# Reception guide robot: product brief

**What and why**
- A wheeled humanoid robot for public service halls. It greets visitors, shows forms, reads cards, prints queue tickets and leads people to a counter.
- Dealers install and repair it on site with ordinary hand tools.

**Goals**
- A face on a head that turns 40° and nods 10° each way.
- Two arms that swing at least 70° in all. The hands carry nothing.
- A landscape touch screen that shows an A4 page at full size.
- Everything a visitor uses lies 700 to 1200 mm above the floor.
- Leads people at 0.7 m/s or more.
- Works 8 hours on a charge, driving half the time; recharges within 10 hours.

**Limits**
- At most 1.7 m tall and 70 kg.
- Passes an 800 mm door opening; turns on the spot within a 1.2 m circle, arms hanging.
- Indoor floors with 1:12 ramps, where it also holds without power, and 10 mm sills, crossed forward and in reverse.
- Must not drive down a step.

**Safety among the public, children included**
- Doesn't tip when someone leans on the screen with 80 N.
- Head and arms give way to a hand. No lead shows.
- Has an emergency stop. Staff can then roll the robot away, even with a flat battery.

**Must fit**
- Cards of 85.6 x 54 mm.
- Ticket paper 58 mm wide, changed by hall staff without tools.
- Our charging dock: two contacts 90 mm apart with a beacon midway, all 108 mm above the floor; it gives 4 A.

**Volume, cost, making**
- 100 a year.
- Middle-priced: cost matters, but a good appearance matters more.
- We assemble and wire in house. Regional suppliers offer casting, moulding, composites, machining, sheet and tube work, printed parts, circuit boards and painting.

**Design reasoning**

**What the hall asks of the structure**

I size the drive for the full 70 kg. A 1:12 ramp then pulls with 70 x 9.81 x 0.083 = 57 N. The worst push is 80 N at the top edge of the screen, about 1.1 m up. The arms carry only themselves.

**1. Two driven wheels in front, two castors behind, nothing sprung**

- Driven wheels amidships with castors at both ends would turn in less room. On a rigid chassis, though, a sill under an end castor can lift the driven wheels. Curing that takes suspension.
- With the driven wheels in front, the centre of mass lies an estimated 140 mm behind their axle. However the castors stand, that is about 30 mm or more inside the triangle of both tyres and either castor, so the tyres stay loaded on uneven floors.
- Bought hub motors with 170 mm tyres need no gearbox or shaft. The ramp asks 57 x 0.085 / 2 = 2.4 N m of each; they are rated at 4 and peak at 10.
- Lifting the tyres over a 10 mm sill takes 443 N x 40 mm = 17.7 N m of the 20 available. Pulling the 75 mm castors over it takes 226 N of 235.
- Spring-applied brakes hold 2 x 5 / 0.085 = 118 N without power.

**2. The battery low and well back**

Eight hours at 80 W, with a tenth kept in reserve, is 711 Wh. A 25.6 V, 30 Ah pack holds 768. It lies on the chassis behind the drive axle, where it balances screen and head. It slides out to the rear.

**3. A steel spine, and shells that only cover**

- Self-supporting shells would save the frame, but then no shell could come off for service without dropping the head.
- Four 25 x 25 x 1.5 steel tubes stand on a deck, which four posts hold above the chassis. The 80 N push gives 67 N m at their foot. Even if each tube bends alone, that is 67,000 / 4 / 1,042 mm³ = 16 MPa.
- Three sheet hoops on the tubes take the body's twelve side screws.

**4. The screen in front of the chest**

An A4 page needs a lit area of at least 297 x 210 mm. The 18.5 inch screen gives 410 x 230, but its glass is 464 wide and the chest there only about 370. So the console hangs in front of the body, leaning back 15°, with the card readers at its side. Two screws hook it on and two more lock it.

**5. Arms that swing mostly backward**

- The console blocks the way forward, so the arms go 25° forward and 55° back.
- Motors in line with the shoulder shafts would be simplest. Behind each shaft only 72 mm is left to the middle of the body, and the motor is 96.5 long. It therefore hangs below, and drives through a 48:16 toothed belt.
- An arm of an estimated 1.6 kg, taken as centred halfway down, needs 1.6 x 9.81 x 0.34 x sin 55° = 4.4 N m. The drive is rated at 6.
- Its 9 N m peak presses with 13 N at the fingertip, 0.68 m away, and with up to 20 N where the arm's weight helps. A current limit serves in place of a clutch.

**6. A head that yields**

- Turning: a gear motor with 78:26 teeth turns a hollow sleeve in two thin bearings. The head's leads pass through its 22 mm bore.
- Nodding: a plain gear motor could let the head sink when switched off, so I use a worm motor, which holds without a brake. A worm can't be pushed back, so a slipping clutch sits on the last gear: 330 N x 0.4 x 15.5 mm = 2 N m, to which the springs' own rubbing adds some.
- The nod axis lies 60 mm ahead of the neck, close behind the face. This nearly balances the head and keeps the chin clear of the collar.

**7. Seeing edges, stopping, and being rolled away**

- A laser scanner looks out of a slot between base and body. Six ultrasonic sensors cover front and rear.
- Two front floor sensors look 345 mm ahead of the tyres. Stopping from 0.8 m/s at 1.5 m/s² takes 0.21 m, plus the sensors' delay.
- The emergency stop on the back cuts the motor supply, and the brakes close. A button below it frees them while held. With a flat battery, a lever on each brake does so, behind the front base cover.

**8. Leads and heat**

Looms rise inside the column. The three larger boards and both computers sit on a tray behind a rear hatch with an 80 mm fan. At half its free flow of 64 m³/h, 95 W warms the air by about 9 K.

**Making a hundred a year**

- **Large shells:** vacuum-formed ABS, 2.2 to 2.8 mm, painted. Injection tools this large would hardly pay back. Forming asks for draft, round edges and openings routed afterwards.
- **Small shaped covers:** PA12 printed from powder, then filled and painted. Hollow ones need a way out for the powder.
- **Frames:** laser-cut and bent sheet, and sawn tube. Steel where it is welded, 5052 aluminium for the deck, the shoulder beam and the head frame.
- **Drive parts:** turned or milled from 6061 and C45; the gears are hobbed.
- **Bought:** motors, bearings, belts, pulleys, castors, battery, computers, displays, sensors, readers and printer.

**Assembly and service**

1. Weld and coat chassis and column.
2. Fit wheels, castors, ballast plate, wheel driver, base controller, posts, deck and scanner.
3. Bolt on the column; add printer, loudspeakers and tray.
4. Build neck and shoulder drives on the beam, then lower it on.
5. Add the nod drive, arms and looms.
6. Fit the body front, console, body back, collar and hatch, then the head and the belly panel.
7. Slide in the battery and close the base.

For new ticket paper, the belly panel pulls off four magnets. Four screws open the hatch.

**Check against the brief**

- Height 1.55 m, width about 655 mm: met.
- Turning circle 0.97 m, about 1.05 with a foam edge 40 mm proud: met.
- Mass about 68 kg, 4 of them ballast, which leaves 2 for leads, paint, the foam edge and what the 100 mm castors and the larger battery weigh more: estimated, to be weighed.
- Speed 0.8 m/s: met.
- Ramp: met, 118 N of brake against 57.
- 10 mm sill: forward to be tested, since the castors need 226 N of the 235. **Missed in reverse**, where the castors carry more and need 266 N against 235. 100 mm castor wheels must cut it to 287 x 0.75 = 215 N, to be tested too. They need about 155 mm to swivel in, where battery and bumper leave 145, so the battery must become narrower and longer. A pack of that shape, the castors' wells and brackets, and new places for the rear floor sensors have to be worked out.
- Running time 768 x 0.9 / 80 = 8.6 h with a fresh pack and estimated watts: to be tested. Once the pack has lost 8% it falls short of 8 h, so the reshaped one must hold more, within the 70 kg and the charging time. Driving without a pause, it lasts 7.3 h.
- Charging 27 Ah / 4 A = 6.8 h, plus the taper at the end: met with the robot switched off. Left on, it would draw 65 W / 25.6 V = 2.5 A of the 4 itself and need about 18 h. Docked, it therefore shuts down screens and computers, which take 46 of the 65 W: with 19 W left, 27 / 3.3 = 8.2 h plus taper, met.
- A4 page: met.
- Visitor's reach: ticket slot at 767 mm, top of the card slot at about 1105: met.
- Head turn 45°: met. Nod 15° each way facing forward, and past 15° of turn 10° forward, to spare the collar: met. With a neck sleeve 4 mm shorter only 8° would be left there: the 2° more lower the chin by 3.5 at most.
- Arm swing 80°: met.
- Leaning on the screen: tyres lift at about 118 N with the castors turned forward; without the ballast it would be 111. To be tested, since it rests on the estimated centre of mass.
- Giving way: the chin may still press with 45 N or more, and a hand on the arms or the turning head must also overcome gearbox friction; to be tested. What proves too stiff needs a weaker clutch, or one of its own.
- Steps: **missed** when turning on the spot, where a castor, 50 mm further out than the rear sensors, can swing over an edge unseen. The sensors' new places must cover that. Driving straight: to be tested. The rear sensors see little beyond the castors, so reverse is held to 0.25 m/s.
- Emergency stop and rolling away: met with charge left, but with a wholly flat battery the front base cover must first come off, by four screws. The buyer must say whether staff can do that; if not, the cover needs openings to the levers.
- Cards, paper, hidden leads: met, by a slot open at both ends, a 70 x 100 mm contactless reader, a 58 mm printer, and leads run inside the covers or under the chassis.
- Dock: met with the thin bumper; to be tested with the foam edge.
- Repair with hand tools: met for all screws, nuts and clips. Pressed bearings and stop pins need a press, so spare units with both fitted have to be worked out for dealers.
- Cost: not costed.

**Trade-offs**

- At a grip of 0.6 and with the castors turned forward, the robot can slide back from about 78 N on the screen's top edge, before it tips. A visitor could fall, so it rolls forward to where it waits, castors trailing: at 68 kg it then slides only from about 0.6 x 161 = 97 N.
- From behind, 626 x 0.14 / 1.04 = 84 N at the stop button would lift the castors, until the front bumper lands. A 4 kg steel plate under the chassis, below the centre of mass, raises it to 667 x 0.14 / 1.04 = 90 N. Much more ballast would pass the 70 kg.
- The thin bumper has no overtravel, so the other sensors slow the robot first, to 0.25 m/s. It then still needs 21 mm to stop, in which it pushes whatever it meets: **missed**. A foam edge that yields by more than that, plus what it rolls before the switch acts, must replace the bumper, and at the back still let the dock's contacts touch. Its profile and its switch have to be worked out.
- Without power the arms sink slowly.

**Next**

1. Work out the 100 mm castors with their battery, and the foam edge: the model that follows has neither yet.
2. Release it once both are in, the other points open above are settled and the tests are passed.

design.py (build123d, millimetres) builds the pieces and their assembly, and ends with product, the parts list, where each made piece names the folder of its shop programs. Its other words: bodies: what moves as one, the first standing still; joins: how the copies of a body hold; joints: a tree, each at 0 in the pose drawn; couples: gears, screws, belts and cables; rolls: how it runs on the floor; cables: drawn only; order: each copy with the way it comes from, and how far; show: about six seconds of the product at work; along: threaded on before the wire is fixed; yearly: how many are made in a year; spec: the ratings, loads, sizes and flows of such a product; drives: what moves each axis; tools: tool points with their payload. Part 1 of 5:

FILE: design.py
"""Reception guide robot: a two-wheel base, a turning and nodding head, two swinging arms and a chest console."""
import functools
import math

from build123d import *


# ---- Base: outline, covers and bumper ----
BASE_HALF_W = 232
BASE_HALF_D = 290
BASE_NOSE_R = 1200  # crown of the front and rear faces
BASE_NOSE_ANGLE = 7
BASE_CORNER_R = 40
BASE_DRAFT = 3
COVER_Z = 70  # lower edge of the white covers
COVER_LOW_Z = 232  # floor of the scanner slot
COVER_TOP_Z = 264
COVER_STEP_Y = -132  # back wall of the scanner slot
COVER_EDGE_R = 10
COVER_WALL = 2.8
COVER_OPENING = (270, {-1: 86, 1: 224})  # width, and reach from the seam: each cover slides off under the skirt
SEAM = 0.4  # between two covers
BUMPER_Z = (24, 69)
BUMPER_PROUD = 3
BUMPER_T = 6
SONAR_Z = 152
SONAR_X = (-124, 0, 124)
SONAR_PITCH = 23.5
SONAR_D = 19
COVER_SCREWS = {-1: (-92, -24), 1: (24, 205)}  # along each flank
COVER_SCREW_Z = 238
DOCK_CONTACTS = [(-45, 108), (45, 108)]  # x, z
DOCK_EYE = (108, 12)  # height and diameter of the window that sees the dock's beacon
SCANNER_AT = (0, -205, 224)
SCANNER_D = 76
SCANNER_NOTCH_W = 80  # runs back behind the scanner

# ---- Body ----
HEM_Z = 266
BODY_TOP_Z = 1190
BODY_WALL = 2.8
BODY_DRAFT = 3
ROOF_DRAFT = 1.5  # the top of the chest falls away from the seam
ROOF_BLEND = 90
# Control rows: height, half width, depth in front, depth behind
BODY_ROWS = [(240, 231, 281, 281, 42), (280, 231, 281, 281, 42), (304, 231, 276, 281, 42), (330, 224, 214, 274, 48),
             (366, 212, 200, 204, 56), (440, 209, 196, 168, 58), (600, 205, 191, 158, 58), (790, 197, 188, 154, 58),
             (900, 191, 162, 147, 58), (1030, 182, 130, 135, 56), (1120, 175, 114, 126, 54), (1166, 171, 98, 116, 48),
             (1190, 153, 62, 94, 36), (1190, 132, 40, 66, 24)]
BODY_SCREW_Y = 24  # from the seam
BRACKET_WINDOW = (210, 168, 952)  # width, height, middle; behind the console
STOP_BUTTON_Z = 1040
STOP_BUTTON_HOLE = 22.3
RELEASE_BUTTON_Z = 960  # frees the brakes while it is held
NECK_HOLE_D = 46
BOSS = (14, 28)  # cemented inside the formed covers
BIB_T = 2.5
BIB_LEAN = 25
BIB_OUTLINE = [(108, -50), (114, 12), (128, 62), (150, 104)]  # half width, height on its leaning plane
BIB_AT = (0, -150, 1120)
BELLY_Z = 648
BELLY_Y = -165  # its rim
BELLY_WALL = 2.2
BELLY_OUTLINE = [(0, -160), (70, -158), (116, -153), (139, -140), (141, -100), (140, 0), (135, 100), (133, 140), (128, 158), (100, 158), (0, 158)]
# Control rows of a dished cover: height, then how far it has drawn in at the sides, the top and the bottom.
BELLY_ROWS = [(-3, 0, 0, 0), (6, 0.4, 0.4, 0.4), (14, 0.9, 0.9, 0.9), (22, 2, 1.5, 1.5), (27.5, 9, 7, 7), (29.8, 30, 16, 17), (30.2, 52, 26, 26)]
BELLY_BOSSES = [(-60, -118), (60, -118), (-60, 30), (60, 116)]  # for its magnets: it pulls off to change the paper
GRILLE = [((i + j % 2 / 2 - 3) * 13, j * 11 - 128) for j in range(13) for i in range(7 - j % 2)]
GRILLE_D = 4.5
TICKET_SLOT = (76, 8)
TICKET_AT = (-50, 119)
BELT_Z = 712
BELT_SIZE = (234, 28)
BELT_RELIEF = (5.5, 10)  # of strap and buckle
BUCKLE_GRIP = (46, 11, 6)  # recess behind its upper and lower edge, by which the panel is pulled off: width, depth, height
BUCKLE = [(53, 14), (30, 41)]  # two corners of the eight-sided buckle

# ---- Rear hatch ----
HATCH_Z = 650
HATCH_Y = 140.5
HATCH_OUTLINE = [(0, -165), (70, -165), (118, -165), (140, -160), (140, -120), (140, 0), (140, 120), (140, 160), (118, 165), (70, 165), (0, 165)]
HATCH_ROWS = [(-3, 0, 0, 0), (5, 0.4, 0.4, 0.4), (13, 0.9, 0.9, 0.9), (20, 1.5, 1.5, 1.5), (25.5, 7, 7, 7), (27.8, 16, 16, 16), (28.2, 26, 26, 26)]
HATCH_SCREWS = [(x, y) for x in (-104, 104) for y in (-120, 120)]
FAN_AT = (0, 20)  # below the navigation computer's plugs
FAN_PITCH = 71.5
FAN_VENTS = [(FAN_AT[0] + 9 * (i + j % 2 / 2), FAN_AT[1] + 8 * j) for j in range(-4, 5) for i in range(-4, 5) if math.hypot(9 * (i + j % 2 / 2), 8 * j) < 35]
AIR_INLETS = [(9 * (i + j % 2 / 2), 8 * j - 130) for j in range(4) for i in range(-8, 9 - j % 2)]
VENT_D = 6
POWER_BUTTON_AT = (-40, -40)
CHARGE_SOCKET_AT = (40, -40)
PANEL_PART_D = 19
PANEL_PART_HOLE = PANEL_PART_D + 0.2
CHARGE_SOCKET_D = 20  # GX20: M20 x 1
CHARGE_SOCKET_HOLE = CHARGE_SOCKET_D + 0.2

# ---- Collar wings: control rows of reach, underside and top above the chest, half depth, and how far back its middle lies ----
# They sweep back from their roots, so that the chin stays at least 16 from them at the ends of turn and nod
WING_ROWS = [(56, -3, 6, 32, 4), (81, -3, 6, 36, 8), (94, -3, 6, 28, 52), (124, -3, 8, 26, 74), (160, 3, 20, 26, 78), (195, 9, 23, 26, 78), (228, 5, 13, 20, 78), (248, 1, 5, 7, 78)]
WING_ROOM_ROWS = [(134, 2.6, 9.4, 18, 73), (150, 4, 14.6, 20, 77), (172, 8, 18.6, 21, 78), (195, 10.6, 18.6, 20, 78), (212, 9.6, 14.4, 16, 78)]  # hollow
WING_SCREWS = [(72, -10), (96, 42)]
WING_SEAT = 3.5

# ---- Head ----
HEAD_Z = 1377  # middle of the face display
HEAD_SEAM_Y = -100
HEAD_WALL = 2.2
FACE_Y = -104.8  # its rim, on the head frame
FACE_OUTLINE = [(0, -135), (70, -135), (112, -134), (141, -121), (148, -75), (151, 0), (151, 90), (151, 134), (149, 151), (128, 158), (70, 171), (0, 175)]
FACE_ROWS = [(-3, 0, 0, 0), (6, 0.4, 0.5, 0.4), (16, 0.9, 2, 0.9), (24, 1.6, 8, 1.6), (28, 7, 20, 7), (29.9, 16, 36, 14), (30.2, 24, 52, 20)]
FACE_WINDOW = (217, 136)
FACE_BOSSES = [(x, y) for x in (-100, 100) for y in (-92, 92)]
CAMERA_Y = 112
CAMERA_D = 10
HEAD_OUTLINE = [(0, -160), (70, -160), (122, -158), (160, -139), (171, -92), (173, -58), (173, -30), (173, 20), (173, 72), (173, 114), (171, 135),
                (152, 145), (125, 156), (70, 170), (0, 174)]
RIM_ROWS = [(-3, 0, 0, 0), (6, 0, 0, 2), (16, 0, 1, 4.5), (25, 1, 6, 7), (30.5, 6, 14, 11), (31, 14, 24, 15)]  # the chin's underside is level at full nod
RIM_WALL = 2
RIM_GAP = 1  # round the face
RIM_SCREWS = [(x, y) for x in (-161, 161) for y in (-45, 88)]
SKULL_TAPER = 7.5
SKULL_ROWS = [(h, h * math.tan(math.radians(SKULL_TAPER)), top, low) for h, top, low in ((-3, 0, 0), (30, 2, 5), (70, 5, 14), (110, 12, 24), (155, 26, 36))]
SKULL_ROWS += [(190, 36, 55, 50), (204, 70, 95, 80), (205, 100, 120, 108)]  # the back of the head
NECK_NOTCH = (96, 20)  # width, and middle of its round end
SKULL_SCREWS = (-25, 25)  # through each ear
MIC_AT = (0, -52)
MIC_HOLES = (26, 6, 3)  # radius, number, diameter
EAR_D = 108
EAR_H = 8
EAR_SEAT = 4.5  # of its sunk screws
EAR_AT = (-22, 1396)  # y, z
NECK_COVER_D = 90
NECK_COVER_SCREWS = [(-22, -30), (22, -30)]
# The nape is round about the nod axis, so that the notch's edge keeps 2 to 5 from it all through the nod, and no finger gets in.
NAPE = (44.5, 96, 34.5, (-52, 4))  # half width, radius at its sides, crown beyond that, from and to which angle

# ---- Arms, from the shoulder axis, x outward from the seam of the upper arm ----
SHOULDER_Z = 1075
ARM_X = 258
ARM_WALL = 2.2
ARM_OUTLINE = [(0, -340), (30, -340), (42, -328), (42, -285), (44, -200), (49, -110), (58, -38), (60, 10), (46, 45), (20, 59), (0, 60)]
ARM_ROWS = [(-3, 0, 0, 0), (12, 0.9, 0.9, 0.9), (27, 2.5, 6, 2), (40, 9, 20, 8), (42.4, 24, 36, 16), (42.7, 34, 46, 22)]
UPPER_ARM_L = 275
ARM_SCREWS = (-70, -220)
FOREARM_SCREW_Z = -440
COLLAR_D = 94
COLLAR_X = 164  # its inner end, inside the body
# Control rows of a sleeve: height, inner side, outer side, half depth.
ELBOW_ROWS = [(-385, -32, 45, 39), (-355, -35, 45, 41), (-320, -38, 46, 44), (-290, -42, 43, 43), (-265, -43, 43, 42)]
FOREARM_ROWS = [(-535, -20, 41, 30), (-490, -24, 42, 34), (-420, -31, 44, 39), (-365, -33, 44, 40), (-335, -34, 44, 40)]
ELBOW_Z = -362  # where the slanted seam crosses the spar
ELBOW_SLANT = 13
WRIST_Z = (-544, -526)
WRIST_X = 10
WRIST_D = 62
WRIST_SPIGOT_D = 36
PALM_ROWS = [(-632, 6, 38, 40), (-618, -2, 41, 44), (-595, -10, 42, 42), (-568, -11, 39, 32), (-552, -13, 34, 24), (-544, -13, 33, 23)]
FINGERS = [(-27, 42), (-9, 50), (9, 46), (27, 34)]  # place across the hand, length
THUMB_ROWS = [(-648, 24, 31, 4), (-643, 20, 35, 8), (-620, 20, 36, 10), (-590, 18, 34, 12), (-562, 15, 30, 14), (-553, 18, 26, 10)]
THUMB_Y = 46
SLEEVE_WALL = 2

# ---- Chest console, from the middle of its glass; z points to the visitor ----
CONSOLE_AT = (0, -203, 963)
CONSOLE_TILT = 15
GLASS = (464, 282)
LIT = (410, 230)
HOUSING = (471, 289, 42)
HOUSING_WALL = 2.8
READER_X = (236.5, 351)
READER_H = 286
READER_SLOT_X = 278
READER_SLOT_W = 4
READER_RISE = 16  # the upper half, which the card is drawn through
READER_WALL = 2.5
READER_PLATE_T = 3
READER_SCREWS = [(x, y) for x in (READER_X[0] + 8, READER_X[1] - 8) for y in (-135, 135)]
READER_LUGS = [(190, -40), (190, 40)]
SWIPE_AT = (READER_SLOT_X, 70)
ID_READER_AT = (294, -66)
READER_UNIT_PITCH = 80
VESA = [(x, y) for x in (-50, 50) for y in (-50, 50)]  # VESA 100
CONSOLE_PORT_D = 70  # lets the fingers reach the monitor's sockets
READER_PORT = (-25, 22)  # depth, diameter; passes the readers' USB plugs
# The console hangs on the heads of two screws, and two more from the sides lock it
CONSOLE_HOOK = (52, 8, 7.4)  # height of a hanger screw, drop, width of its slot
CONSOLE_LOCK_Y = -52
CONSOLE_PIN_DEPTH = 12  # of these screws, behind the housing

# ---- Running gear ----
# The chassis stands rigidly on two drive wheels in front and two castors behind. The weight lies inside the triangle of both tyres and either castor,
# so the tyres keep their two thirds of it on a ramp, a sill or an uneven floor.
CLEAR = {3: 3.4, 4: 4.5, 5: 5.5, 6: 6.6, 8: 9}  # holes for screws, ISO 273 medium
WHEEL_D = 170
WHEEL_W = 46
TRACK = 390
AXLE_Y = -165
AXLE_D = 16
AXLE_FLATS = 12
BRAKE = (72, 14)  # on the inner side of each hub motor: diameter, length
BRAKE_LEVER = (14, 4, 90)  # latches the brake off by hand: width, thickness, reach from the axle
CHASSIS_Z = 70
CHASSIS_T = 5
CHASSIS_TOP = CHASSIS_Z + CHASSIS_T
CARRIER_INSET = 5  # of the bumper's carrier, from the covers' lower edge
CARRIER_T = 2
CARRIER_Z = BUMPER_Z[0] + 1
CLAMP = (46, 40, 5.8)  # length, width, depth of the groove
CLAMP_WEB = WHEEL_D / 2 - AXLE_FLATS / 2 - CHASSIS_TOP
CAP_WEB = 9
CLAMP_X = 133
CLAMP_SCREWS = [(x, y) for x in (-15, 15) for y in (-13, 13)]
WHEEL_BAY = (157, 180)  # inner edge, length
CASTOR_AT = [(150, 200), (-150, 200)]
CASTOR_H = 100
CASTOR_PLATE = (77, 67, 2.5)
CASTOR_HOLES = [(x, y) for x in (-30.75, 30.75) for y in (-25.75, 25.75)]
CASTOR_TRAIL = 30
CASTOR_WHEEL = (75, 25)  # diameter, width
CASTOR_WELL_D = 110  # the castor swivels in this opening of the chassis
CASTOR_BRACKET = (124, 76, 4)  # span, width, thickness
END_PLAY = 0.1  # between a bearing and what locates it
BATTERY = (160, 240, 150)
BATTERY_Y = 100  # well back, against the weight of console and head
BATTERY_VOLTS = 25.6
BATTERY_SCREWS = [(x, y) for x in (-98, 98) for y in (-18, 18)]
BATTERY_PAD = (70, 26, 3)
BATTERY_STOP = (80, 19, 36, 2)  # width, foot, height, thickness
BATTERY_STOP_Y = {-1: (BATTERY[1] + BATTERY_STOP[3]) / 2, 1: (BATTERY[1] + BATTERY_STOP[3]) / 2 + BATTERY_PAD[2] - 1}  # the rear stop squeezes its pad by 1
BATTERY_STOP_SCREWS = [(-25, 11.5), (25, 11.5)]
THIN = 1.5  # steel sheet
WHEEL_DRIVER_AT = (0, -208)
BASE_CONTROLLER_AT = (0, -100)
DROP_SENSORS = [(100, 266), (-100, 266)]  # behind the castors; the robot reverses at 0.25 m/s at most
DROP_SENSOR_PITCH = 37
BESIDE_BATTERY = 92  # leads to the rear run here, out of the battery's way
DROP_PORTS = [(BESIDE_BATTERY, 249), (-BESIDE_BATTERY, 249)]  # for those sensors' leads
# The front pair looks down through the scanner slot, and sees the floor 345 ahead of the tyres and outside them.
FLOOR_TAB = (160, -219, 15, 45)  # its bend on the skirt hoop: x, y; toe-out, dip
FLOOR_TAB_SIZE = (50, 28, 20)  # width, length, place of the sensor
TAPE_PORT = (-45, 47, 5)  # y, z and diameter of the carrier's hole for a tape switch's lead
TAPE_PORTS = [(-208, TAPE_PORT[0]), (208, -TAPE_PORT[0])]
BALLAST = (200, 172, 15)  # width, length, thickness: 4 kg of steel under the chassis
BALLAST_AT = (0, -25)  # below the centre of mass
BALLAST_SCREWS = [(x, y) for x in (-89, 89) for y in (-70, 70)]  # beside the battery

# ---- Deck and column ----
DECK_T = 5
DECK_TOP = COVER_TOP_Z - COVER_WALL
DECK_Z = DECK_TOP - DECK_T
DECK_Y = (-112, 232)
POSTS = [(x, y) for x in (-112, 112) for y in (-60, 60)]
POST_D = 20
LOOM_HOLE = (120, 70)
SCANNER_LUGS = [(-25, -88), (25, -88)]
SCANNER_HOLES = [(x, y) for x in (-20, 20) for y in (-22, 22)]
FOOT_T = 4
TUBE = 25
PILOTS = {2.9: 2.3, 3.5: 2.8}  # holes for tapping screws
TUBE_X, TUBE_Y = 85, 60
TUBES = [(x, y) for x in (-TUBE_X, TUBE_X) for y in (-TUBE_Y, TUBE_Y)]
TUBE_Z = DECK_TOP + FOOT_T
CAP_T = 6
BEAM_SCREW_X = 58
# Hoops: height, half width, front, back, corner radius.
HOOPS = {"Skirt": (272, 206, -262, 262, 45), "Hip": (455, 186, -183, 152, 55), "Chest": (850, 172, -160, 136, 55)}
HOOP_SCREW_RISE = 13
SPEAKERS = [(0, -98), (0, -28)]  # from the middle of the belly panel
SPEAKER_PITCH = 53
BELLY_MAGNET = (13, 5, 8)  # pot, its height, stud
PRINTER = (78, 76, 52)
PRINTER_AT = (TICKET_AT[0], TICKET_AT[1] - 26)
PRINTER_HOLES = [(PRINTER_AT[0] + x, PRINTER_AT[1] + y) for x in (-25, 25) for y in (-45, 45)]
TRAY_Y = TUBE_Y + TUBE / 2
TRAY_T = 4
TRAY = (226, 368)
TRAY_SCREWS = (-165, 165)  # from the middle of the hatch
TRAY_PORTS = [(x, y) for x in (-60, 60) for y in (-47, 55)]  # for leads
POWER_BOARD = (170, 90, (0, -105), (8, 40), (16, -40))  # width, height, place on the tray, and posts besides those at its corners
JOINT_BOARD = (120, 80, (0, 5))
FUSE_BOARD = (40, 110, (-90, 10))
TRAY_BOARDS = {"Power board": POWER_BOARD, "Joint board": JOINT_BOARD, "Fuse board": FUSE_BOARD}
POWER_PLUGS = {"brakes": (-68, -36), "dock": (-50, -36), "socket": (-34, -36), "battery": (0, -36), "wheels": (40, -36),
               "release": (-66, 36), "button": (-50, 36), "fan": (-35, 36), "12 V": (-20, 36), "5 V": (-4, 36), "stop": (20, 36), "joints": (60, 36), "control": (5, 20)}
BRANCH_FUSES = {"printer": 3, "amplifier": 2, "face display": 2, "touch screen": 3, "chest computer": 2, "navigation computer": 3}  # amperes
FUSE_PLUGS = {"supply": (0, -42), **{name: (11, 13 * k - 28) for k, name in enumerate(BRANCH_FUSES)}}
JOINT_PLUGS = {"supply": (42, -32), "bus": (-40, -32), "left motor": (-40, 33), "turn motor": (-14, 33), "nod motor": (14, 33), "right motor": (40, 33),
               "left encoder": (-22, -32), "turn encoder": (-8, -32), "nod encoder": (6, -32), "right encoder": (20, -32)}
BOARD_T = 1.6
BOARD_CORNER_R = 3
BOARD_EDGE = 5  # to the middle of its screw holes
BOARD_LIFT = 8
ENCODER_BOARD = (50, 22)
ENCODER_PITCH = 42
# Boxed units: width, length, height. Each has two screw ears, 7 beyond its width.
UNITS = {"Wheel driver": (140, 97, 31), "Base controller": (76, 66, 22), "Navigation computer": (114, 106, 36), "Chest computer": (116, 90, 24),
         "Converter 12 V": (74, 74, 32), "Converter 5 V": (62, 58, 22), "Amplifier": (70, 52, 20)}
UNIT_EAR = (7, 3)  # reach, thickness
TRAY_UNITS = {"Navigation computer": (1, 118), "Chest computer": (-1, 130), "Converter 12 V": (-1, -135), "Converter 5 V": (-1, -50), "Amplifier": (-1, 35)}  # side, place

# ---- Shoulder drives, along the shaft from the inside of the beam's leg ----
BEAM_Z = 1120  # underside
BEAM_T = 6
BEAM_HALF_W = 122
BEAM_HALF_D = 82
SHOULDER_RANGE = (-55, 25)  # forward is positive; further forward, the arms would meet the console
OVERRUN = 3  # from the end of a range to its stop
BEARING_6002 = (15, 32, 9)
SHOULDER_HOUSING = (58, 46, 36)  # outside, length, spigot
SPIGOT_H = 3
# Of a pair of bearings, the one at the spigot is pressed on its shaft and slides into the housing; the far one is pressed in and slides on its shaft.
SEAT_GRIP = 0.01  # a pressed ring's seat (M7) or journal (k5) is this much tight
SEAT_PLAY = 0.02  # and a sliding one's (G6, g6) this much free
SHOULDER_SCREW_R = 24
SHOULDER_SCREW_ANGLES = (-70, 70, 180)
SHOULDER_STOP_R = 29
# Hardened dowel pins: diameter, length.
DOWELS = {"Shoulder stop pin": (8, 36), "Turn stop pin": (6, 24), "Nod stop pin": (8, 70)}
SHOULDER_PIN_D, TURN_PIN_D, NOD_PIN_D = (d for d, _ in DOWELS.values())
PIN_GRIP = 0.02  # their holes are reamed this much smaller
BUFFER = (2, 8)  # rubber sleeve on a stop pin: wall, length
SLOT_PLAY = 0.6  # on each side of that sleeve
SHAFT_END = 4  # past the inner bearing, for the circlip
PULLEY_Z = 2 * BEAM_T + 1
PULLEY_HUB_L = 8
BELT_PITCH = 5  # HTD 5M
BELT_W = 15
BELT_TEETH = 70
PULLEY_TEETH = (48, 16)
BELT_CENTRES = 91.4
BELT_SLACK = 3  # a motor slides this far each way
MOTOR_PLATE = (-22, 30, 90)  # its ends from the motor's axis, its width
MOTOR_PLATE_SCREWS = [(x, y) for x in (-12, 12) for y in (-37, 37)]
OUTRIGGER_POSTS = [(-8, -24), (-8, 24), (22, 0)]
OUTRIGGER_LIFT = 30
PULLEY_STUB = (20, 12)  # length, depth in the small pulley
KEY = (5, 20)  # DIN 6885: width, length
ARM_HUB = (56, 36, 25, 4)  # length, width, height under the spar, depth of the spar's groove
ARM_HUB_SCREWS = (-20, 20)
PLANETARY_HOLES = [(x, y) for x in (-9.9, 9.9) for y in (-9.9, 9.9)]
MOTOR_PILOT_HOLE = 22.1
MAGNET = (6, 2.5)
HOLDER = (9, 5.5)  # keeps an encoder's magnet 3 mm off the steel, and 0.75 from the chip
ENCODER_LIFT = 12
SPAR = 25
SPAR_Z = (-480, 28)

# ---- Neck, up from the underside of the beam ----
TURN_RANGE = 45
BEARING_6806 = (30, 42, 7)
NECK_HOUSING = (68, 32, 47)  # flange, length, spigot
NECK_SCREW_R = 28.5
NECK_SCREW_ANGLES = (-12, 90, 192)
NECK_STOP_R = 32.5
MODULE = 1
BACKLASH = 0.1  # taken off each gear
TURN_TEETH = (78, 26)
TURN_CENTRES = MODULE * sum(TURN_TEETH) / 2
TURN_GEAR = (14.5, 8.5, 9)  # underside, teeth, hub
TURN_PINION_Z = 8
PINION = (7, 11)  # hub, teeth
TURN_MOTOR_HOLES = [(x, y) for x in (-13.4, 13.4) for y in (0.75, -14.75)]
TURN_ENCODER_LIFT = 28
ENCODER_PORT = (50, 30)  # for its lead
GROMMETS = {"Chassis grommet": (14, CHASSIS_T), "Tray grommet": (18, TRAY_T), "Beam grommet": (14, BEAM_T)}  # hole, plate
SLEEVE_BORE = 22
SLEEVE_SEAT_D = 34
SLEEVE_TOP = 140  # lets the head nod 10 forward at every turn
YOKE_SCREWS = [(x, y) for x in (-16, 16) for y in (-16, 16)]

# ---- Nod drive and head frame, from the nod axis ----
NOD_RANGE = 15
NOD_Y, NOD_Z = -60, 1296  # close behind the face, so that the chin clears the collar at every turn and the head is nearly balanced
YOKE_Z = BEAM_Z + SLEEVE_TOP - NOD_Z
YOKE = (70, 88, 5)  # channel: width, height, wall
YOKE_Y = (-28, 28 - NOD_Y)
BEARING_608 = (8, 22, 7)
BEARING_FLANGE = (25, 1.5)
NOD_TEETH = (48, 24)
NOD_CENTRES = MODULE * sum(NOD_TEETH) / 2
NOD_GEAR_W = 10
# Three nested disc springs (330 N) squeeze the nod gear against a friction washer on the head arm. It slips at three times the head's own moment:
# the chin presses on a wing with 45 N, and a hand lifts it off with or without power.
CLUTCH_TORQUE = 2
FRICTION_WASHER = (20.2, 42, 1)  # bore, outside, thickness
DISC_SPRING = (20.4, 36.6, 0.5, 0.7)  # bore, outside, thickness, fitted height; 1.3 when free
DISC_SPRINGS = 3
CLUTCH = (20, 2, 26, 3)  # its hub: spigot, depth in the head arm, flange, its thickness
CLUTCH_SCREW_R = 7
CLIP_8 = (6, 0.75, 0.7)  # DIN 6799: groove, its width, the clip
PIN_THREAD = (6, 12)  # the cross pin's left end: M6, length
PIN_RELIEF = (4.6, 2)  # of that thread: diameter, width
NOD_STOP = (32, 96)  # radius and angle of the stop pin, which meets both cheeks of the yoke
NOD_WINDOW_D = 32
NOD_OUTER = YOKE[0] / 2 + BEARING_FLANGE[1]  # to the bearings' outer faces
WORM_HOLES = [(x, y) for x in (-35, 13) for y in (-15, 15)]
HEAD_ARM_T = 20
HEAD_ARM_HUB_R = 21
HEAD_ARM_BACK = 20  # the slant of its back edge, and of the set screw in it
HEAD_ARM_SCREWS = (18, 43, 68)
FRAME_T = 3
MIC_SEAT = (1540.8, 5)  # height and tilt of the microphone array's top, 2.7 under the crown
MIC_ARRAY_H = 20
MIC_GASKET = (5.5, 36, 4)  # ports, middle hole, thickness
DISPLAY_POSTS = [(x, y) for x in (-105, 105) for y in (-62, 62)]
SENSOR_PITCH = 28  # screws of the camera and the microphone array


# ---- Curves and skins ----
UP = (Align.CENTER, Align.CENTER, Align.MIN)
DOWN = (Align.CENTER, Align.CENTER, Align.MAX)
SLEEVE_SECTION = [(1, -0.55), (1, 0), (1, 0.55), (0.6, 1), (0, 1), (-0.6, 1), (-1, 0.55), (-1, 0), (-1, -0.55), (-0.6, -1), (0, -1), (0.6, -1)]


def sin(degrees):
    return math.sin(math.radians(degrees))


def cos(degrees):
    return math.cos(math.radians(degrees))


def tan(degrees):
    return math.tan(math.radians(degrees))


def polar(radius, degrees):
    return radius * cos(degrees), radius * sin(degrees)


def spline(rows, t):
    """The row at t (0 to 1) on the cubic B-spline that the rows control."""
    n = len(rows) - 3
    k = min(max(int(t * n), 0), n - 1)
    knots = [0, 0, 0, *range(n + 1), n, n, n]
    d = list(rows[k:k + 4])
    for level in (1, 2, 3):
        for j in range(3, level - 1, -1):
            a = (t * n - knots[j + k]) / (knots[j + k + 4 - level] - knots[j + k])
            d[j] = [(1 - a) * p + a * q for p, q in zip(d[j - 1], d[j])]
    return d[3]


def loop(points, u):
    """The point at u (0 to 1) on the closed B-spline that the points control."""
    k, f = divmod(u * len(points), 1)
    weights = ((1 - f) ** 3, 3 * f ** 3 - 6 * f * f + 4, -3 * f ** 3 + 3 * f * f + 3 * f + 1, f ** 3)
    return [sum(w * points[(int(k) + i - 1) % len(points)][c] for i, w in enumerate(weights)) / 6 for c in (0, 1)]


def both_sides(half):
    """A whole outline from its right half, which begins and ends on the middle line."""
    return half + [(-x, y) for x, y in half[-2:0:-1]]


def on_skin(point, u, t, inset=0.0):
    """The place on a skin, or inset under it, and the outward normal there."""
    step = 1e-4
    normal = (point(u + step, t) - point(u - step, t)).cross(point(u, t + step) - point(u, t - step)).normalized()
    return point(u, t) - normal * inset, normal


def loft_skin(point, inset, around, along, closed=True, slope=0.0):
    """The solid inside a skin that rises along z, lofted through its rings; its top rises along y by slope."""
    rings = []
    for i in range(along + 1):
        ring = [on_skin(point, k / around, i / along, inset)[0] for k in range(around + (not closed))]
        if i in (0, along):
            rise = slope * i / along
            level = sum(p.Z - rise * p.Y for p in ring) / len(ring)
            ring = [Vector(p.X, p.Y, level + rise * p.Y) for p in ring]
        curve = Edge.make_spline(ring, periodic=closed, parameters=list(range(around + 1)))
        rings.append(Wire([curve] if closed else [curve, Edge.make_line(ring[-1], ring[0])]))
    return Solid.make_loft(rings)


def dish_point(outline, rows):
    points = both_sides(outline)
    wide, low, top = max(x for x, _ in outline), outline[0][1], outline[-1][1]

    def point(u, t):
        height, side, above, below = spline(rows, t)
        x, y = loop(points, u)
        return Vector(x * (1 - side / wide), low + below + (y - low) * (1 - (above + below) / (top - low)), height)
    return point


def dish(outline, rows, inset=0.0):
    """A dished cover as a solid: it starts a little under its rim, which belongs on z = 0, and its flat crown lies at the last row."""
    return loft_skin(dish_point(outline, rows), inset, 3 * len(both_sides(outline)), 30)


def dish_outline(outline, rows, t, grown):
    """The ring of a dished cover at t, seen along z and grown all round."""
    point, count = dish_point(outline, rows), 3 * len(both_sides(outline))
    ring = [on_skin(lambda u, z: Vector(point(u, t).X, point(u, t).Y, z), k / count, 0, -grown)[0] for k in range(count)]
    return Face(Wire([Edge.make_spline(ring, periodic=True, parameters=list(range(count + 1)))]))


def sleeve(rows, inset=0.0):
    """A limb as a solid along z, through rows of height, inner side, outer side, half depth and, if it sweeps, its shift to -y."""
    def point(u, t):
        z, inner, outer, depth, *sweep = spline(rows, t)
        x, y = loop(SLEEVE_SECTION, u)
        return Vector((inner + outer) / 2 + x * (outer - inner) / 2, y * depth - sum(sweep), z)
    return loft_skin(point, inset, 2 * len(SLEEVE_SECTION), 4 * (len(rows) - 3))


def body_point(side):
    """The skin of the body's front (side -1) or back (side 1), which runs a little past the seam."""
    def point(u, t):
        z, wide, front, back, corner = spline(BODY_ROWS, t)
        depth, crown, lean = front if side < 0 else back, 0.3 * corner, tan(BODY_DRAFT)
        flank = depth - crown
        half = [(wide - lean * y, y) for y in (-12, (flank - corner) / 2, flank - 0.8 * corner, flank)]
        half += [(wide - lean * flank - corner, depth - crown / 2), (wide / 4, depth)]
        x, y = spline(half + [(-x, y) for x, y in half[::-1]], u)
        return Vector(side * x, side * y, z - y * tan(ROOF_DRAFT) * max(1 - (BODY_TOP_Z - z) / ROOF_BLEND, 0) ** 2)
    return point


@functools.cache
def body_skin(side, inset):
    return loft_skin(body_point(side), inset, 45, 77, closed=False, slope=-side * tan(ROOF_DRAFT))


def roof(side, z=BODY_TOP_Z):
    """The top of the chest, in front of the seam (side -1) or behind it (side 1)."""
    return Plane((0, 0, z), x_dir=(1, 0, 0), z_dir=(0, side * sin(ROOF_DRAFT), cos(ROOF_DRAFT)))


def body_spot(side, z, x=None, y=None, inset=0.0):
    """A plane that touches the body at height z, at x on its front or back, or at y on its flank toward side * x."""
    point, u, t = body_point(side), 0.5 if y is None else 0.03, 0.5
    miss = lambda u: point(u, t).X - x if y is None else point(u, t).Y - y
    for _ in range(12):
        t -= max(-0.1, min(0.1, (point(u, t).Z - z) * 1e-4 / (point(u, t + 1e-4).Z - point(u, t).Z)))
        u -= miss(u) * 1e-4 / (miss(u + 1e-4) - miss(u))
    origin, normal = on_skin(point, u, t, inset)
    return Plane(origin, x_dir=Vector(0, 0, 1).cross(normal), z_dir=normal)


def base_outline(inset):
    """The base in plan: crowned ends, straight sides and round corners."""
    nose = BASE_HALF_D + BASE_NOSE_R * (1 / cos(BASE_NOSE_ANGLE) - 1) - inset / cos(BASE_NOSE_ANGLE)
    wide = BASE_HALF_W - inset
    corner = nose - wide * tan(BASE_NOSE_ANGLE)
    with BuildSketch() as outline:
        Polygon((0, -nose), (wide, -corner), (wide, corner), (0, nose), (-wide, corner), (-wide, -corner), align=None)
        fillet([v for v in outline.vertices() if abs(v.X) > 1], BASE_CORNER_R - inset)
        fillet([v for v in outline.vertices() if abs(v.X) < 1], BASE_NOSE_R - inset)
    return outline.sketch


@functools.cache
def base_skin(inset):
    """The base as a solid, from a little under the covers' lower edge."""
    under = 20
    with BuildPart() as skin:
        with BuildSketch(Plane.XY.offset(COVER_Z - under)):
            add(base_outline(inset / cos(BASE_DRAFT) - under * tan(BASE_DRAFT)))
        extrude(amount=COVER_TOP_Z - COVER_Z + under - inset, taper=BASE_DRAFT)
        with BuildSketch(Plane.YZ) as slot:
            y, z = COVER_STEP_Y + inset, COVER_LOW_Z - inset
            Polygon((-400, z), (y, z), (y + 6, z + 60), (-400, z + 60), align=None)
            fillet(slot.vertices().sort_by_distance((y, z, 0))[0], 5 + inset)
        extrude(amount=300, both=True, mode=Mode.SUBTRACT)
        tops = skin.faces().filter_by(Plane.XY).sort_by(Axis.Z)[1:]
        step = [e for e in skin.edges() if COVER_STEP_Y - 8 < e.center().Y < COVER_STEP_Y + 15 and COVER_LOW_Z - inset + 0.1 < e.center().Z and abs(e.center().X) > 100]
        fillet({*tops[1].edges(), *step, *(e for e in tops[0].edges() if e.center().Y < COVER_STEP_Y - 20)}, COVER_EDGE_R - inset)
    return skin.part


def base_spot(side, x, z):
    """A plane that touches the base's front (side -1) or rear (side 1) at x and z."""
    radius = BASE_NOSE_R - (z - COVER_Z) * tan(BASE_DRAFT)
    turn = math.degrees(math.asin(x / radius))
    normal = Vector(sin(turn), side * cos(turn), tan(BASE_DRAFT)).normalized()
    return Plane((x, side * (BASE_HALF_D - BASE_NOSE_R + radius * cos(turn)), z), x_dir=Vector(0, 0, 1).cross(normal), z_dir=normal)


def cover_spots(side, inset=0.0):
    """Where the screws pass the flanks of the base's front (side -1) or rear (side 1) cover."""
    x = BASE_HALF_W - (COVER_SCREW_Z - COVER_Z) * tan(BASE_DRAFT)
    normals = {way: Vector(way * cos(BASE_DRAFT), 0, sin(BASE_DRAFT)) for way in (1, -1)}
    return [Plane(Vector(way * x, y, COVER_SCREW_Z) - normal * inset, x_dir=(0, way, 0), z_dir=normal) for way, normal in normals.items() for y in COVER_SCREWS[side]]


def flank_spots(side, z, inset=0.0):
    """Where the two screws of one hoop pass the body's front (side -1) or back (side 1)."""
    spot = body_spot(side, z + HOOP_SCREW_RISE, y=side * BODY_SCREW_Y, inset=inset)
    flip = lambda v: Vector(-v.X, v.Y, v.Z)
    return [spot, Plane(flip(spot.origin), x_dir=-flip(spot.x_dir), z_dir=flip(spot.z_dir))]


def ear_spot(side, inset=0.0):
    """A plane on the flat side of the head, at the middle of an ear."""
    normal = Vector(side * cos(SKULL_TAPER), sin(SKULL_TAPER), 0)
    wide = max(x for x, _ in HEAD_OUTLINE) - (EAR_AT[0] - HEAD_SEAM_Y) * tan(SKULL_TAPER)
    return Plane(Vector(side * wide, *EAR_AT) - normal * inset, x_dir=Vector(0, 0, 1).cross(normal), z_dir=normal)


def facing(side, y, z):
    """The frame of a cover that looks forward (side -1) or back (side 1), with its y upward."""
    return Plane((0, y, z), x_dir=(-side, 0, 0), z_dir=(0, side, 0))


def within(frame, plane):
    """A plane of the robot, as a piece sees it whose origin is frame."""
    return Plane(frame.location.inverse() * plane.location)


# ---- Sketches ----
def circles(points, d, plane=Plane.XY):
    with BuildSketch(plane) as sketch:
        with Locations(*points):
            Circle(d / 2)
    return sketch.sketch


def shifted(points, *origins):
    return [(x + u, y + v) for u, v in origins for x, y in points]


def pair(pitch):
    return [(-pitch / 2, 0), (pitch / 2, 0)]


def corners(width, height):
    return [(x * width / 2, y * height / 2) for x in (-1, 1) for y in (-1, 1)]


def board_holes(board):
    return corners(board[0] - 2 * BOARD_EDGE, board[1] - 2 * BOARD_EDGE) + list(board[3:])


def unit_ears(name):
    return pair(UNITS[name][0] + 2 * UNIT_EAR[0])


def profile(points):
    """The half section of a round piece from (radius, z) points."""
    with BuildSketch(Plane.XZ) as sketch:
        Polygon(*points, align=None)
    return sketch.sketch


def bent(points, t, r, plane):
    """The section of sheet t thick along a middle line, with an inside radius r at each bend."""
    points = [Vector(p) for p in points]
    ways = [(b - a).normalized() for a, b in zip(points, points[1:])]
    lefts = [Vector(-w.Y, w.X) for w in ways]
    shifts = [lefts[0], *((a + b) / (1 + a.dot(b)) for a, b in zip(lefts, lefts[1:])), lefts[-1]]
    left, right = ([p + s * (way * t / 2) for p, s in zip(points, shifts)] for way in (1, -1))
    with BuildSketch(plane) as section:
        Polygon(*right, *left[::-1], align=None)
        for k in range(1, len(points) - 1):
            inner, outer = (left[k], right[k]) if ways[k - 1].cross(ways[k]).Z > 0 else (right[k], left[k])
            fillet(section.vertices().sort_by_distance(inner)[0], r)
            fillet(section.vertices().sort_by_distance(outer)[0], r + t)
    return section.sketch


def stop_slot(pin, radius, start, end, plane):
    """The curved slot for a stop pin in its rubber sleeve."""
    play = math.degrees(SLOT_PLAY / radius)
    with BuildSketch(plane) as slot:
        with BuildLine(mode=Mode.PRIVATE) as path:
            CenterArc((0, 0), radius, start + play, end - start - 2 * play)
        SlotArc(path.wire(), pin + 2 * (BUFFER[0] + SLOT_PLAY))
    return slot.sketch


def gear_outline(teeth, plane):
    """Involute teeth of 20 degrees, one of them on +x."""
    pitch = MODULE * teeth / 2
    base, tip, root = pitch * cos(20), pitch + MODULE, pitch - 1.25 * MODULE
    involute = lambda r: math.degrees(math.sqrt(max(r * r / base / base - 1, 0)) - math.acos(min(base / r, 1)))
    half = lambda r: math.degrees((math.pi * MODULE / 2 - BACKLASH) / 2 / pitch) + involute(pitch) - involute(r)
    radii, edges = (root, pitch - 0.2 * MODULE, tip), []
    for k in range(teeth):
        middle, step = k * 360 / teeth, 360 / teeth
        rise, fall = ([Vector(polar(r, middle + way * half(r))) for r in radii] for way in (-1, 1))
        edges += [Edge.make_three_point_arc(*rise), Edge.make_line(rise[-1], fall[-1]), Edge.make_three_point_arc(*fall[::-1]),
                  Edge.make_line(fall[0], Vector(polar(root, middle + step - half(root))))]
    return plane * Face(Wire(edges))


# ---- Base ----
CLAMPS = [(side * CLAMP_X, AXLE_Y) for side in (1, -1)]


@functools.cache
def make_chassis_plate():
    with BuildPart() as plate:
        with BuildSketch():
            add(base_outline(CARRIER_INSET + CARRIER_T + 0.05))
            with Locations(*shifted(pair(2 * BASE_HALF_W), (0, AXLE_Y))):
                RectangleRounded(2 * (BASE_HALF_W - WHEEL_BAY[0]), WHEEL_BAY[1], 8, mode=Mode.SUBTRACT)
            add(circles(CASTOR_AT, CASTOR_WELL_D), mode=Mode.SUBTRACT)
            with Locations((0, BATTERY_Y - 55), (0, BATTERY_Y + 55)):  # to save weight
                RectangleRounded(90, 80, 12, mode=Mode.SUBTRACT)
            add(circles(POSTS, CLEAR[8]), mode=Mode.SUBTRACT)
            add(circles(shifted(CLAMP_SCREWS, *CLAMPS) + shifted(BALLAST_SCREWS, BALLAST_AT), 5), mode=Mode.SUBTRACT)
            add(circles(shifted(BATTERY_SCREWS + [(x, way * (stop + y)) for way, stop in BATTERY_STOP_Y.items() for x, y in BATTERY_STOP_SCREWS], (0, BATTERY_Y)), 5), mode=Mode.SUBTRACT)
            add(circles(shifted(unit_ears("Wheel driver"), WHEEL_DRIVER_AT) + shifted(unit_ears("Base controller"), BASE_CONTROLLER_AT), 4), mode=Mode.SUBTRACT)
            add(circles(shifted(pair(DROP_SENSOR_PITCH), *DROP_SENSORS), 3), mode=Mode.SUBTRACT)
            add(circles(DROP_PORTS + TAPE_PORTS, GROMMETS["Chassis grommet"][0]), mode=Mode.SUBTRACT)
        extrude(amount=CHASSIS_T)
    return plate.part


@functools.cache
def make_ballast_plate():
    """Its four wider holes clear the ends of the screws that hold the front battery stop and the base controller."""
    ends = shifted([(x, -BATTERY_STOP_Y[-1] - y) for x, y in BATTERY_STOP_SCREWS], (0, BATTERY_Y)) + shifted(unit_ears("Base controller"), BASE_CONTROLLER_AT)
    with BuildPart() as plate:
        with BuildSketch():
            with Locations(BALLAST_AT):
                RectangleRounded(BALLAST[0], BALLAST[1], 8)
            add(circles(shifted(BALLAST_SCREWS, BALLAST_AT), CLEAR[5]), mode=Mode.SUBTRACT)
            add(circles(ends, 8), mode=Mode.SUBTRACT)
        extrude(amount=BALLAST[2])
    return plate.part


@functools.cache
def make_castor_bracket():
    """Its legs are welded onto the chassis on both sides of a castor's well; its origin is the top of the castor."""
    span, wide, t = CASTOR_BRACKET
    x, foot = (span - t) / 2, CHASSIS_TOP - CASTOR_H
    with BuildPart() as bracket:
        extrude(bent([(-x, foot), (-x, t / 2), (x, t / 2), (x, foot)], t, t, Plane.XZ), amount=wide / 2, both=True)
        extrude(circles(CASTOR_HOLES, CLEAR[8]), amount=t, mode=Mode.SUBTRACT)
    return bracket.part


def half_hoop(inset, thick, height):
    """A strip round the front half of the base."""
    with BuildPart() as strip:
        with BuildSketch():
            add(base_outline(inset))
            add(base_outline(inset + thick), mode=Mode.SUBTRACT)
        extrude(amount=height)
        split(bisect_by=Plane.XZ.offset(SEAM / 2))
    return strip.part


@functools.cache
def make_bumper_carrier():
    with BuildPart() as carrier:
        add(half_hoop(CARRIER_INSET, CARRIER_T, CHASSIS_TOP - CARRIER_Z))
        extrude(circles([(TAPE_PORT[0], TAPE_PORT[1] - CARRIER_Z)], TAPE_PORT[2], Plane.YZ), amount=-BASE_HALF_W, mode=Mode.SUBTRACT)
    return carrier.part


@functools.cache
def make_bumper_strip():
    return half_hoop(-BUMPER_PROUD, BUMPER_T, BUMPER_Z[1] - BUMPER_Z[0])


def axle_block(web):
    """Clamp and cap squeeze the flats of a hub motor's axle, and stay 0.4 apart."""
    with BuildPart() as block:
        with BuildSketch():
            RectangleRounded(CLAMP[0], CLAMP[1], 4)
            add(circles(CLAMP_SCREWS, CLEAR[5]), mode=Mode.SUBTRACT)
        extrude(amount=web + CLAMP[2])
        with Locations((0, 0, web)):
            Box(CLAMP[0], AXLE_D + 0.1, CLAMP[2], align=UP, mode=Mode.SUBTRACT)
    return block.part


@functools.cache
def make_axle_clamp():
    return axle_block(CLAMP_WEB)


@functools.cache
def make_axle_cap():
    return axle_block(CAP_WEB)


DECK_POST = [(0, 0), (POST_D / 2 - 0.5, 0), (POST_D / 2, 0.5), (POST_D / 2, DECK_Z - CHASSIS_TOP - 0.5), (POST_D / 2 - 0.5, DECK_Z - CHASSIS_TOP), (0, DECK_Z - CHASSIS_TOP)]
POST_THREAD_L = 20


def tapped(d, depth):
    """A blind tapped hole as a solid that goes down from z = 0, with its pilot and the drill's point."""
    pitch = {3: 0.5, 4: 0.7, 5: 0.8, 6: 1, 8: 1.25}[d]
    core, floor = round(d - pitch + 0.001, 1) / 2, -depth - 3 * pitch
    with BuildPart() as hole:
        revolve(profile([(0, 0), (d / 2, 0), (d / 2, -depth), (core, -depth), (core, floor), (0, floor - core / tan(59))]), Axis.Z)
    return hole.part


@functools.cache
def make_deck_post():
    with BuildPart() as post:
        revolve(profile(DECK_POST), Axis.Z)
        with Locations(Pos(0, 0, DECK_POST[-1][1]), Rot(180, 0, 0)):
            add(tapped(8, POST_THREAD_L), mode=Mode.SUBTRACT)
    return post.part


@functools.cache
def make_battery_stop():
    """With the rear cover and the rear stop off, the battery slides out between the castors' brackets."""
    wide, foot, high, t = BATTERY_STOP
    with BuildPart() as stop:
        extrude(bent([(0, high), (0, t / 2), (foot, t / 2)], t, t, Plane.YZ), amount=wide / 2, both=True)
        extrude(circles(BATTERY_STOP_SCREWS, CLEAR[5]), amount=t, mode=Mode.SUBTRACT)
    return stop.part


STRAP = (BATTERY_SCREWS[-1][0] + 10, BATTERY[0] / 2 + 0.5 + THIN / 2, BATTERY[2] + 0.5 + THIN / 2)  # middle line: foot, web, top
STRAP_W = 60


@functools.cache
def make_battery_strap():
    """A tunnel that stays screwed down: the battery slides through it."""
    foot, x, top = STRAP
    with BuildPart() as strap:
        extrude(bent([(-foot, THIN / 2), (-x, THIN / 2), (-x, top), (x, top), (x, THIN / 2), (foot, THIN / 2)], THIN, THIN, Plane.XZ), amount=STRAP_W / 2, both=True)
        extrude(circles(BATTERY_SCREWS, CLEAR[5]), amount=THIN, mode=Mode.SUBTRACT)
    return strap.part


@functools.cache
def make_battery_pad():
    with BuildPart() as pad:
        with BuildSketch():
            RectangleRounded(*BATTERY_PAD[:2], 5)
        extrude(amount=BATTERY_PAD[2])
    return pad.part


TAB_GAP = 0.05


def tab(spot, t, r, flat, tip, wide):
    """A tab of a plate t thick that lies on z = 0: it runs outward for flat, and is bent to pass through a spot and end tip above it."""
    knee = spot.origin - spot.y_dir * ((spot.origin.Z - t / 2) / spot.y_dir.Z)
    across = Plane(knee, x_dir=(spot.z_dir.X, spot.z_dir.Y, 0), z_dir=-spot.x_dir)
    end = across.to_local_coords(spot.origin + spot.y_dir * tip)
    with BuildPart() as piece:
        extrude(bent([(-flat, 0), (0, 0), (end.X, end.Y)], t, r, across), amount=wide / 2, both=True)
    return piece.part


@functools.cache
def make_deck():
    """Its tabs are bent down, and take the base covers' screws."""
    with BuildPart() as deck:
        with BuildSketch():
            with Locations((0, sum(DECK_Y) / 2)):
                RectangleRounded(380, DECK_Y[1] - DECK_Y[0], 6)
            RectangleRounded(*LOOM_HOLE, 15, mode=Mode.SUBTRACT)
            with Locations((0, 150)):
                RectangleRounded(100, 90, 15, mode=Mode.SUBTRACT)
            add(circles(POSTS, CLEAR[8]), mode=Mode.SUBTRACT)
            add(circles(SCANNER_LUGS, 4), mode=Mode.SUBTRACT)
        extrude(amount=DECK_T)
        for spot in (spot for side in COVER_SCREWS for spot in cover_spots(side, COVER_WALL + TAB_GAP + DECK_T / 2)):
            spot = within(Plane.XY.offset(DECK_Z), spot)
            add(tab(spot, DECK_T, 7.5, 35, -10, 24))
            extrude(circles([(0, 0)], 4, spot), amount=DECK_T, both=True, mode=Mode.SUBTRACT)
    return deck.part


@functools.cache
def make_scanner_bracket():
    """Its origin is the scanner's seat."""
    t, lugs = 2, shifted(SCANNER_LUGS, (0, -SCANNER_AT[1]))
    web, top = lugs[0][1] - 18, DECK_Z - SCANNER_AT[2]
    with BuildPart() as bracket:
        extrude(bent([(-40, -t / 2), (web, -t / 2), (web, top - t / 2), (web + 30, top - t / 2)], t, t, Plane.YZ), amount=40, both=True)
        extrude(circles(lugs, CLEAR[4], Plane.XY.offset(top)), amount=-t, mode=Mode.SUBTRACT)
        extrude(circles(SCANNER_HOLES, CLEAR[3]), amount=-t, mode=Mode.SUBTRACT)
        extrude(circles([(0, 0)], 16), amount=-t, mode=Mode.SUBTRACT)
    return bracket.part


def cover_opening(side):
    """In plan; it runs past the seam."""
    with BuildSketch() as opening:
        with Locations((0, side * (COVER_OPENING[1][side] - 30) / 2)):
            RectangleRounded(COVER_OPENING[0], COVER_OPENING[1][side] + 30, 16)
    return opening.sketch


def scanner_notch():
    with BuildSketch() as notch:
        SlotCenterPoint((0, SCANNER_AT[1] + 65), SCANNER_AT[:2], SCANNER_NOTCH_W)
    return notch.sketch


def base_cover(side):
    with BuildPart() as cover:
        add(base_skin(0))
        split(bisect_by=Plane.XY.offset(COVER_Z))
        split(bisect_by=facing(side, side * SEAM / 2, 0))
        add(base_skin(COVER_WALL), mode=Mode.SUBTRACT)
        with BuildSketch(Plane.XY.offset(COVER_TOP_Z)):
            add(cover_opening(side))
            if side < 0:
                add(scanner_notch())
        extrude(amount=-45, mode=Mode.SUBTRACT)
        for spot in cover_spots(side):
            extrude(circles([(0, 0)], 5, spot), amount=6, both=True, mode=Mode.SUBTRACT)
        for x in SONAR_X:
            extrude(circles(pair(SONAR_PITCH), SONAR_D + 0.1, base_spot(side, x, SONAR_Z)), amount=8, both=True, mode=Mode.SUBTRACT)
        for x, z in DOCK_CONTACTS * (side > 0):
            extrude(circles([(0, 0)], CLEAR[6], base_spot(side, x, z)), amount=8, both=True, mode=Mode.SUBTRACT)
        if side > 0:
            extrude(circles([(0, 0)], DOCK_EYE[1] + 0.1, base_spot(side, 0, DOCK_EYE[0])), amount=8, both=True, mode=Mode.SUBTRACT)
    return cover.part


@functools.cache
def make_front_base_cover():
    return base_cover(-1)


@functools.cache
def make_rear_base_cover():
    return base_cover(1)


DOCK_CONTACT = [(0, -16), (2.4, -16), (3, -15.4), (3, -2.2), (2.3, -2.2), (2.3, 0), (11, 0), (11, 4), (9, 6), (0, 6)]

@functools.cache
def make_dock_contact():
    """A stud that the dock's sprung plate touches; M6. A thin nut holds it in the cover, and its lead's ring terminal lies between that and the lock nut."""
    with BuildPart() as contact:
        revolve(profile(DOCK_CONTACT), Axis.Z)
    return contact.part


# ---- Column: one weldment ----
@functools.cache
def make_column_foot():
    with BuildPart() as foot:
        with BuildSketch():
            RectangleRounded(COVER_OPENING[0] - 14, 2 * COVER_OPENING[1][-1] - 12, 10)
            RectangleRounded(*LOOM_HOLE, 15, mode=Mode.SUBTRACT)
            add(circles(POSTS, CLEAR[8]), mode=Mode.SUBTRACT)
            add(circles(TUBES, 8), mode=Mode.SUBTRACT)  # vents
        extrude(amount=FOOT_T)
    return foot.part


TUBE_L = BEAM_Z - CAP_T - TUBE_Z


@functools.cache
def make_column_tube():
    with BuildPart() as tube:
        with BuildSketch():
            RectangleRounded(TUBE, TUBE, 3)
            RectangleRounded(TUBE - 2 * THIN, TUBE - 2 * THIN, 3 - THIN, mode=Mode.SUBTRACT)
        extrude(amount=TUBE_L)
        extrude(circles([(0, y) for y in TRAY_SCREWS], PILOTS[3.5], facing(1, 0, HATCH_Z - TUBE_Z)), amount=TUBE, mode=Mode.SUBTRACT)
    return tube.part


@functools.cache
def make_column_cap():
    reach = TUBE_X - BEAM_SCREW_X
    with BuildPart() as cap:
        with BuildSketch():
            with Locations((-10, 0)):
                RectangleRounded(54, 34, 4)
            add(circles([(-reach, 0)], 6), mode=Mode.SUBTRACT)
        extrude(amount=CAP_T)
    return cap.part


CLINCH_HOLE = 5.4


def hoop(name, windows):
    """A plate round the column, with four tabs that lie on the body's flanks."""
    z, wide, front, back, corner = HOOPS[name]
    with BuildPart() as plate:
        with BuildSketch():
            with Locations((0, (front + back) / 2)):
                RectangleRounded(2 * wide, back - front, corner)
            RectangleRounded(2 * TUBE_X + TUBE + 0.2, 2 * TUBE_Y + TUBE + 0.2, 3, mode=Mode.SUBTRACT)
            for x, y, w, h in windows:
                with Locations((x, y)):
                    RectangleRounded(w, h, 8, mode=Mode.SUBTRACT)
        extrude(amount=THIN)
        for spot in flank_spots(-1, z, BODY_WALL + TAB_GAP + THIN / 2) + flank_spots(1, z, BODY_WALL + TAB_GAP + THIN / 2):
            spot = within(Plane.XY.offset(z), spot)
            add(tab(spot, THIN, THIN, 30, 8, 18))
            extrude(circles([(0, 0)], CLINCH_HOLE, spot), amount=THIN, both=True, mode=Mode.SUBTRACT)
    return plate.part


def floor_tab(side, z=HOOPS["Skirt"][0]):
    """The frame at the bend of a floor sensor's tab, in the middle of the sheet: y runs out along the beam, in plan."""
    x, y, toe, _ = FLOOR_TAB
    return Location((side * x, y, z + THIN / 2), (0, 0, 180 + side * toe))


FLOOR_SEAT = Rot(90 - FLOOR_TAB[3], 0, 0) * Location((0, FLOOR_TAB_SIZE[2], -THIN / 2), (180, 0, 0))  # under the tab, in that frame


@functools.cache
def make_skirt_hoop():
    """Its front is the ceiling of the scanner slot; the small windows pass the key to the column's screws."""
    (wide, long, _), root = FLOOR_TAB_SIZE, 5
    with BuildPart() as plate:
        add(hoop("Skirt", [(0, 165, 300, 140), (-165, 0, 50, 150), (165, 0, 50, 150), *((x + math.copysign(3, x), y, 24, 24) for x, y in POSTS)]))
        for side in (1, -1):
            frame = floor_tab(side, 0)
            with BuildSketch(Plane(frame)):
                with Locations((0, -root)):
                    Rectangle(wide + 4, 80, align=(Align.CENTER, Align.MIN))
            extrude(amount=THIN, both=True, mode=Mode.SUBTRACT)
            extrude(bent([(-root, 0), (0, 0), polar(long, 90 - FLOOR_TAB[3])], THIN, THIN, Plane(frame * Plane.YZ.location)), amount=wide / 2, both=True)
            extrude(circles(pair(DROP_SENSOR_PITCH), PILOTS[2.9], Plane(frame * FLOOR_SEAT)), amount=-THIN, mode=Mode.SUBTRACT)
    return plate.part


@functools.cache
def make_hip_hoop():
    return hoop("Hip", [(0, -128, 270, 70), (0, 112, 270, 44), (-134, 0, 60, 150), (134, 0, 60, 150)])


@functools.cache
def make_chest_hoop():
    return hoop("Chest", [(0, -116, 240, 50), (0, 104, 240, 30), (-128, 0, 48, 150), (128, 0, 48, 150)])


CONSOLE = Location(CONSOLE_AT, (90 - CONSOLE_TILT, 0, 0))
BRACKET_T = 2
LAP_Y = -TUBE_Y + 8  # where a bracket's flanges end on the front tubes


BRACKET_X = TUBE_X + TUBE / 2 + BRACKET_T  # to the outside of its flanges
BRACKET_HALF_H = 72
PLATE_X = BRACKET_X + 0.15 + BRACKET_T
CONSOLE_PINS = (CONSOLE_HOOK[0], CONSOLE_LOCK_Y)


@functools.cache
def make_screen_bracket():
    """Its origin is the middle of the console plate's back; its flanges lap the front tubes."""
    x, half, depth = BRACKET_X - BRACKET_T / 2, BRACKET_HALF_H, BRACKET_T - CONSOLE_PIN_DEPTH
    reach = (LAP_Y - CONSOLE_AT[1]) / cos(CONSOLE_TILT) - HOUSING[2] - BRACKET_T
    with BuildPart() as bracket:
        extrude(bent([(-x, -140), (-x, -BRACKET_T / 2), (x, -BRACKET_T / 2), (x, -140)], BRACKET_T, BRACKET_T, Plane.XZ), amount=half, both=True)
        with BuildSketch(Plane.YZ):
            low, high = -half + 30, half
            Polygon((-half, 0), (-half, -16), (low, -reach - low * tan(CONSOLE_TILT)), (high, -reach + high * tan(CONSOLE_TILT)), (high, 0), align=None)
            add(circles([(y, depth) for y in CONSOLE_PINS], CLINCH_HOLE), mode=Mode.SUBTRACT)
        extrude(amount=BRACKET_X, both=True, mode=Mode.INTERSECT)
        with BuildSketch():
            Circle(CONSOLE_PORT_D / 2 + CONSOLE_HOOK[1])
            with Locations(*shifted(VESA, (0, CONSOLE_HOOK[1] / 2))):  # for the heads of the console's screws
                SlotCenterToCenter(CONSOLE_HOOK[1], 11, rotation=90)
        extrude(amount=-BRACKET_T, mode=Mode.SUBTRACT)
    return bracket.part


@functools.cache
def make_console_plate():
    """Screwed to the monitor on the bench; its origin is the middle of the console's back."""
    x, deep, (hook, drop, slot) = PLATE_X - BRACKET_T / 2, CONSOLE_PIN_DEPTH + 10, CONSOLE_HOOK
    with BuildPart() as plate:
        extrude(bent([(-x, -deep), (-x, -BRACKET_T / 2), (x, -BRACKET_T / 2), (x, -deep)], BRACKET_T, THIN, Plane.XZ), amount=BRACKET_HALF_H, both=True)
        with BuildSketch(Plane.YZ):
            with Locations((hook - drop / 2 - (slot - CAP_HEADS[4][0]) / 2, -CONSOLE_PIN_DEPTH)):
                SlotCenterToCenter(drop, slot)
            with Locations((hook - drop, -CONSOLE_PIN_DEPTH)):
                Rectangle(slot + 2, deep, align=(Align.CENTER, Align.MAX))
            add(circles([(CONSOLE_LOCK_Y, -CONSOLE_PIN_DEPTH)], CLEAR[4] + 0.3))
        extrude(amount=PLATE_X, both=True, mode=Mode.SUBTRACT)
        extrude(circles(VESA, CLEAR[4]), amount=-BRACKET_T, mode=Mode.SUBTRACT)
        extrude(circles([(0, 0)], CONSOLE_PORT_D), amount=-BRACKET_T, mode=Mode.SUBTRACT)
    return plate.part


@functools.cache
def make_baffle():
    """Carries loudspeakers, printer and belly panel; its origin lies behind the middle of that panel."""
    x, reach = TUBE_X + TUBE / 2 + THIN / 2, LAP_Y - BELLY_Y - BELLY_MAGNET[1]
    with BuildPart() as baffle:
        extrude(bent([(-x, -reach), (-x, -THIN / 2), (x, -THIN / 2), (x, -reach)], THIN, THIN, Plane.XZ), amount=148, both=True)
        with BuildSketch(Plane.YZ):
            with Locations((-68, -52), (68, -52)):
                RectangleRounded(116, 66, 12)
        extrude(amount=x + THIN, both=True, mode=Mode.SUBTRACT)
        with BuildSketch():
            add(circles(SPEAKERS, 61))
            add(circles(shifted(corners(SPEAKER_PITCH, SPEAKER_PITCH), *SPEAKERS) + PRINTER_HOLES, PILOTS[2.9]))
            with Locations(PRINTER_AT):
                RectangleRounded(PRINTER[0] + 1.5, PRINTER[1] + 1.5, 2)
        extrude(amount=-THIN, mode=Mode.SUBTRACT)
    return baffle.part


STANDOFF_HOLE = 4.2
BOARD_STANDOFFS = [at for board in TRAY_BOARDS.values() for at in shifted(board_holes(board), board[2])]
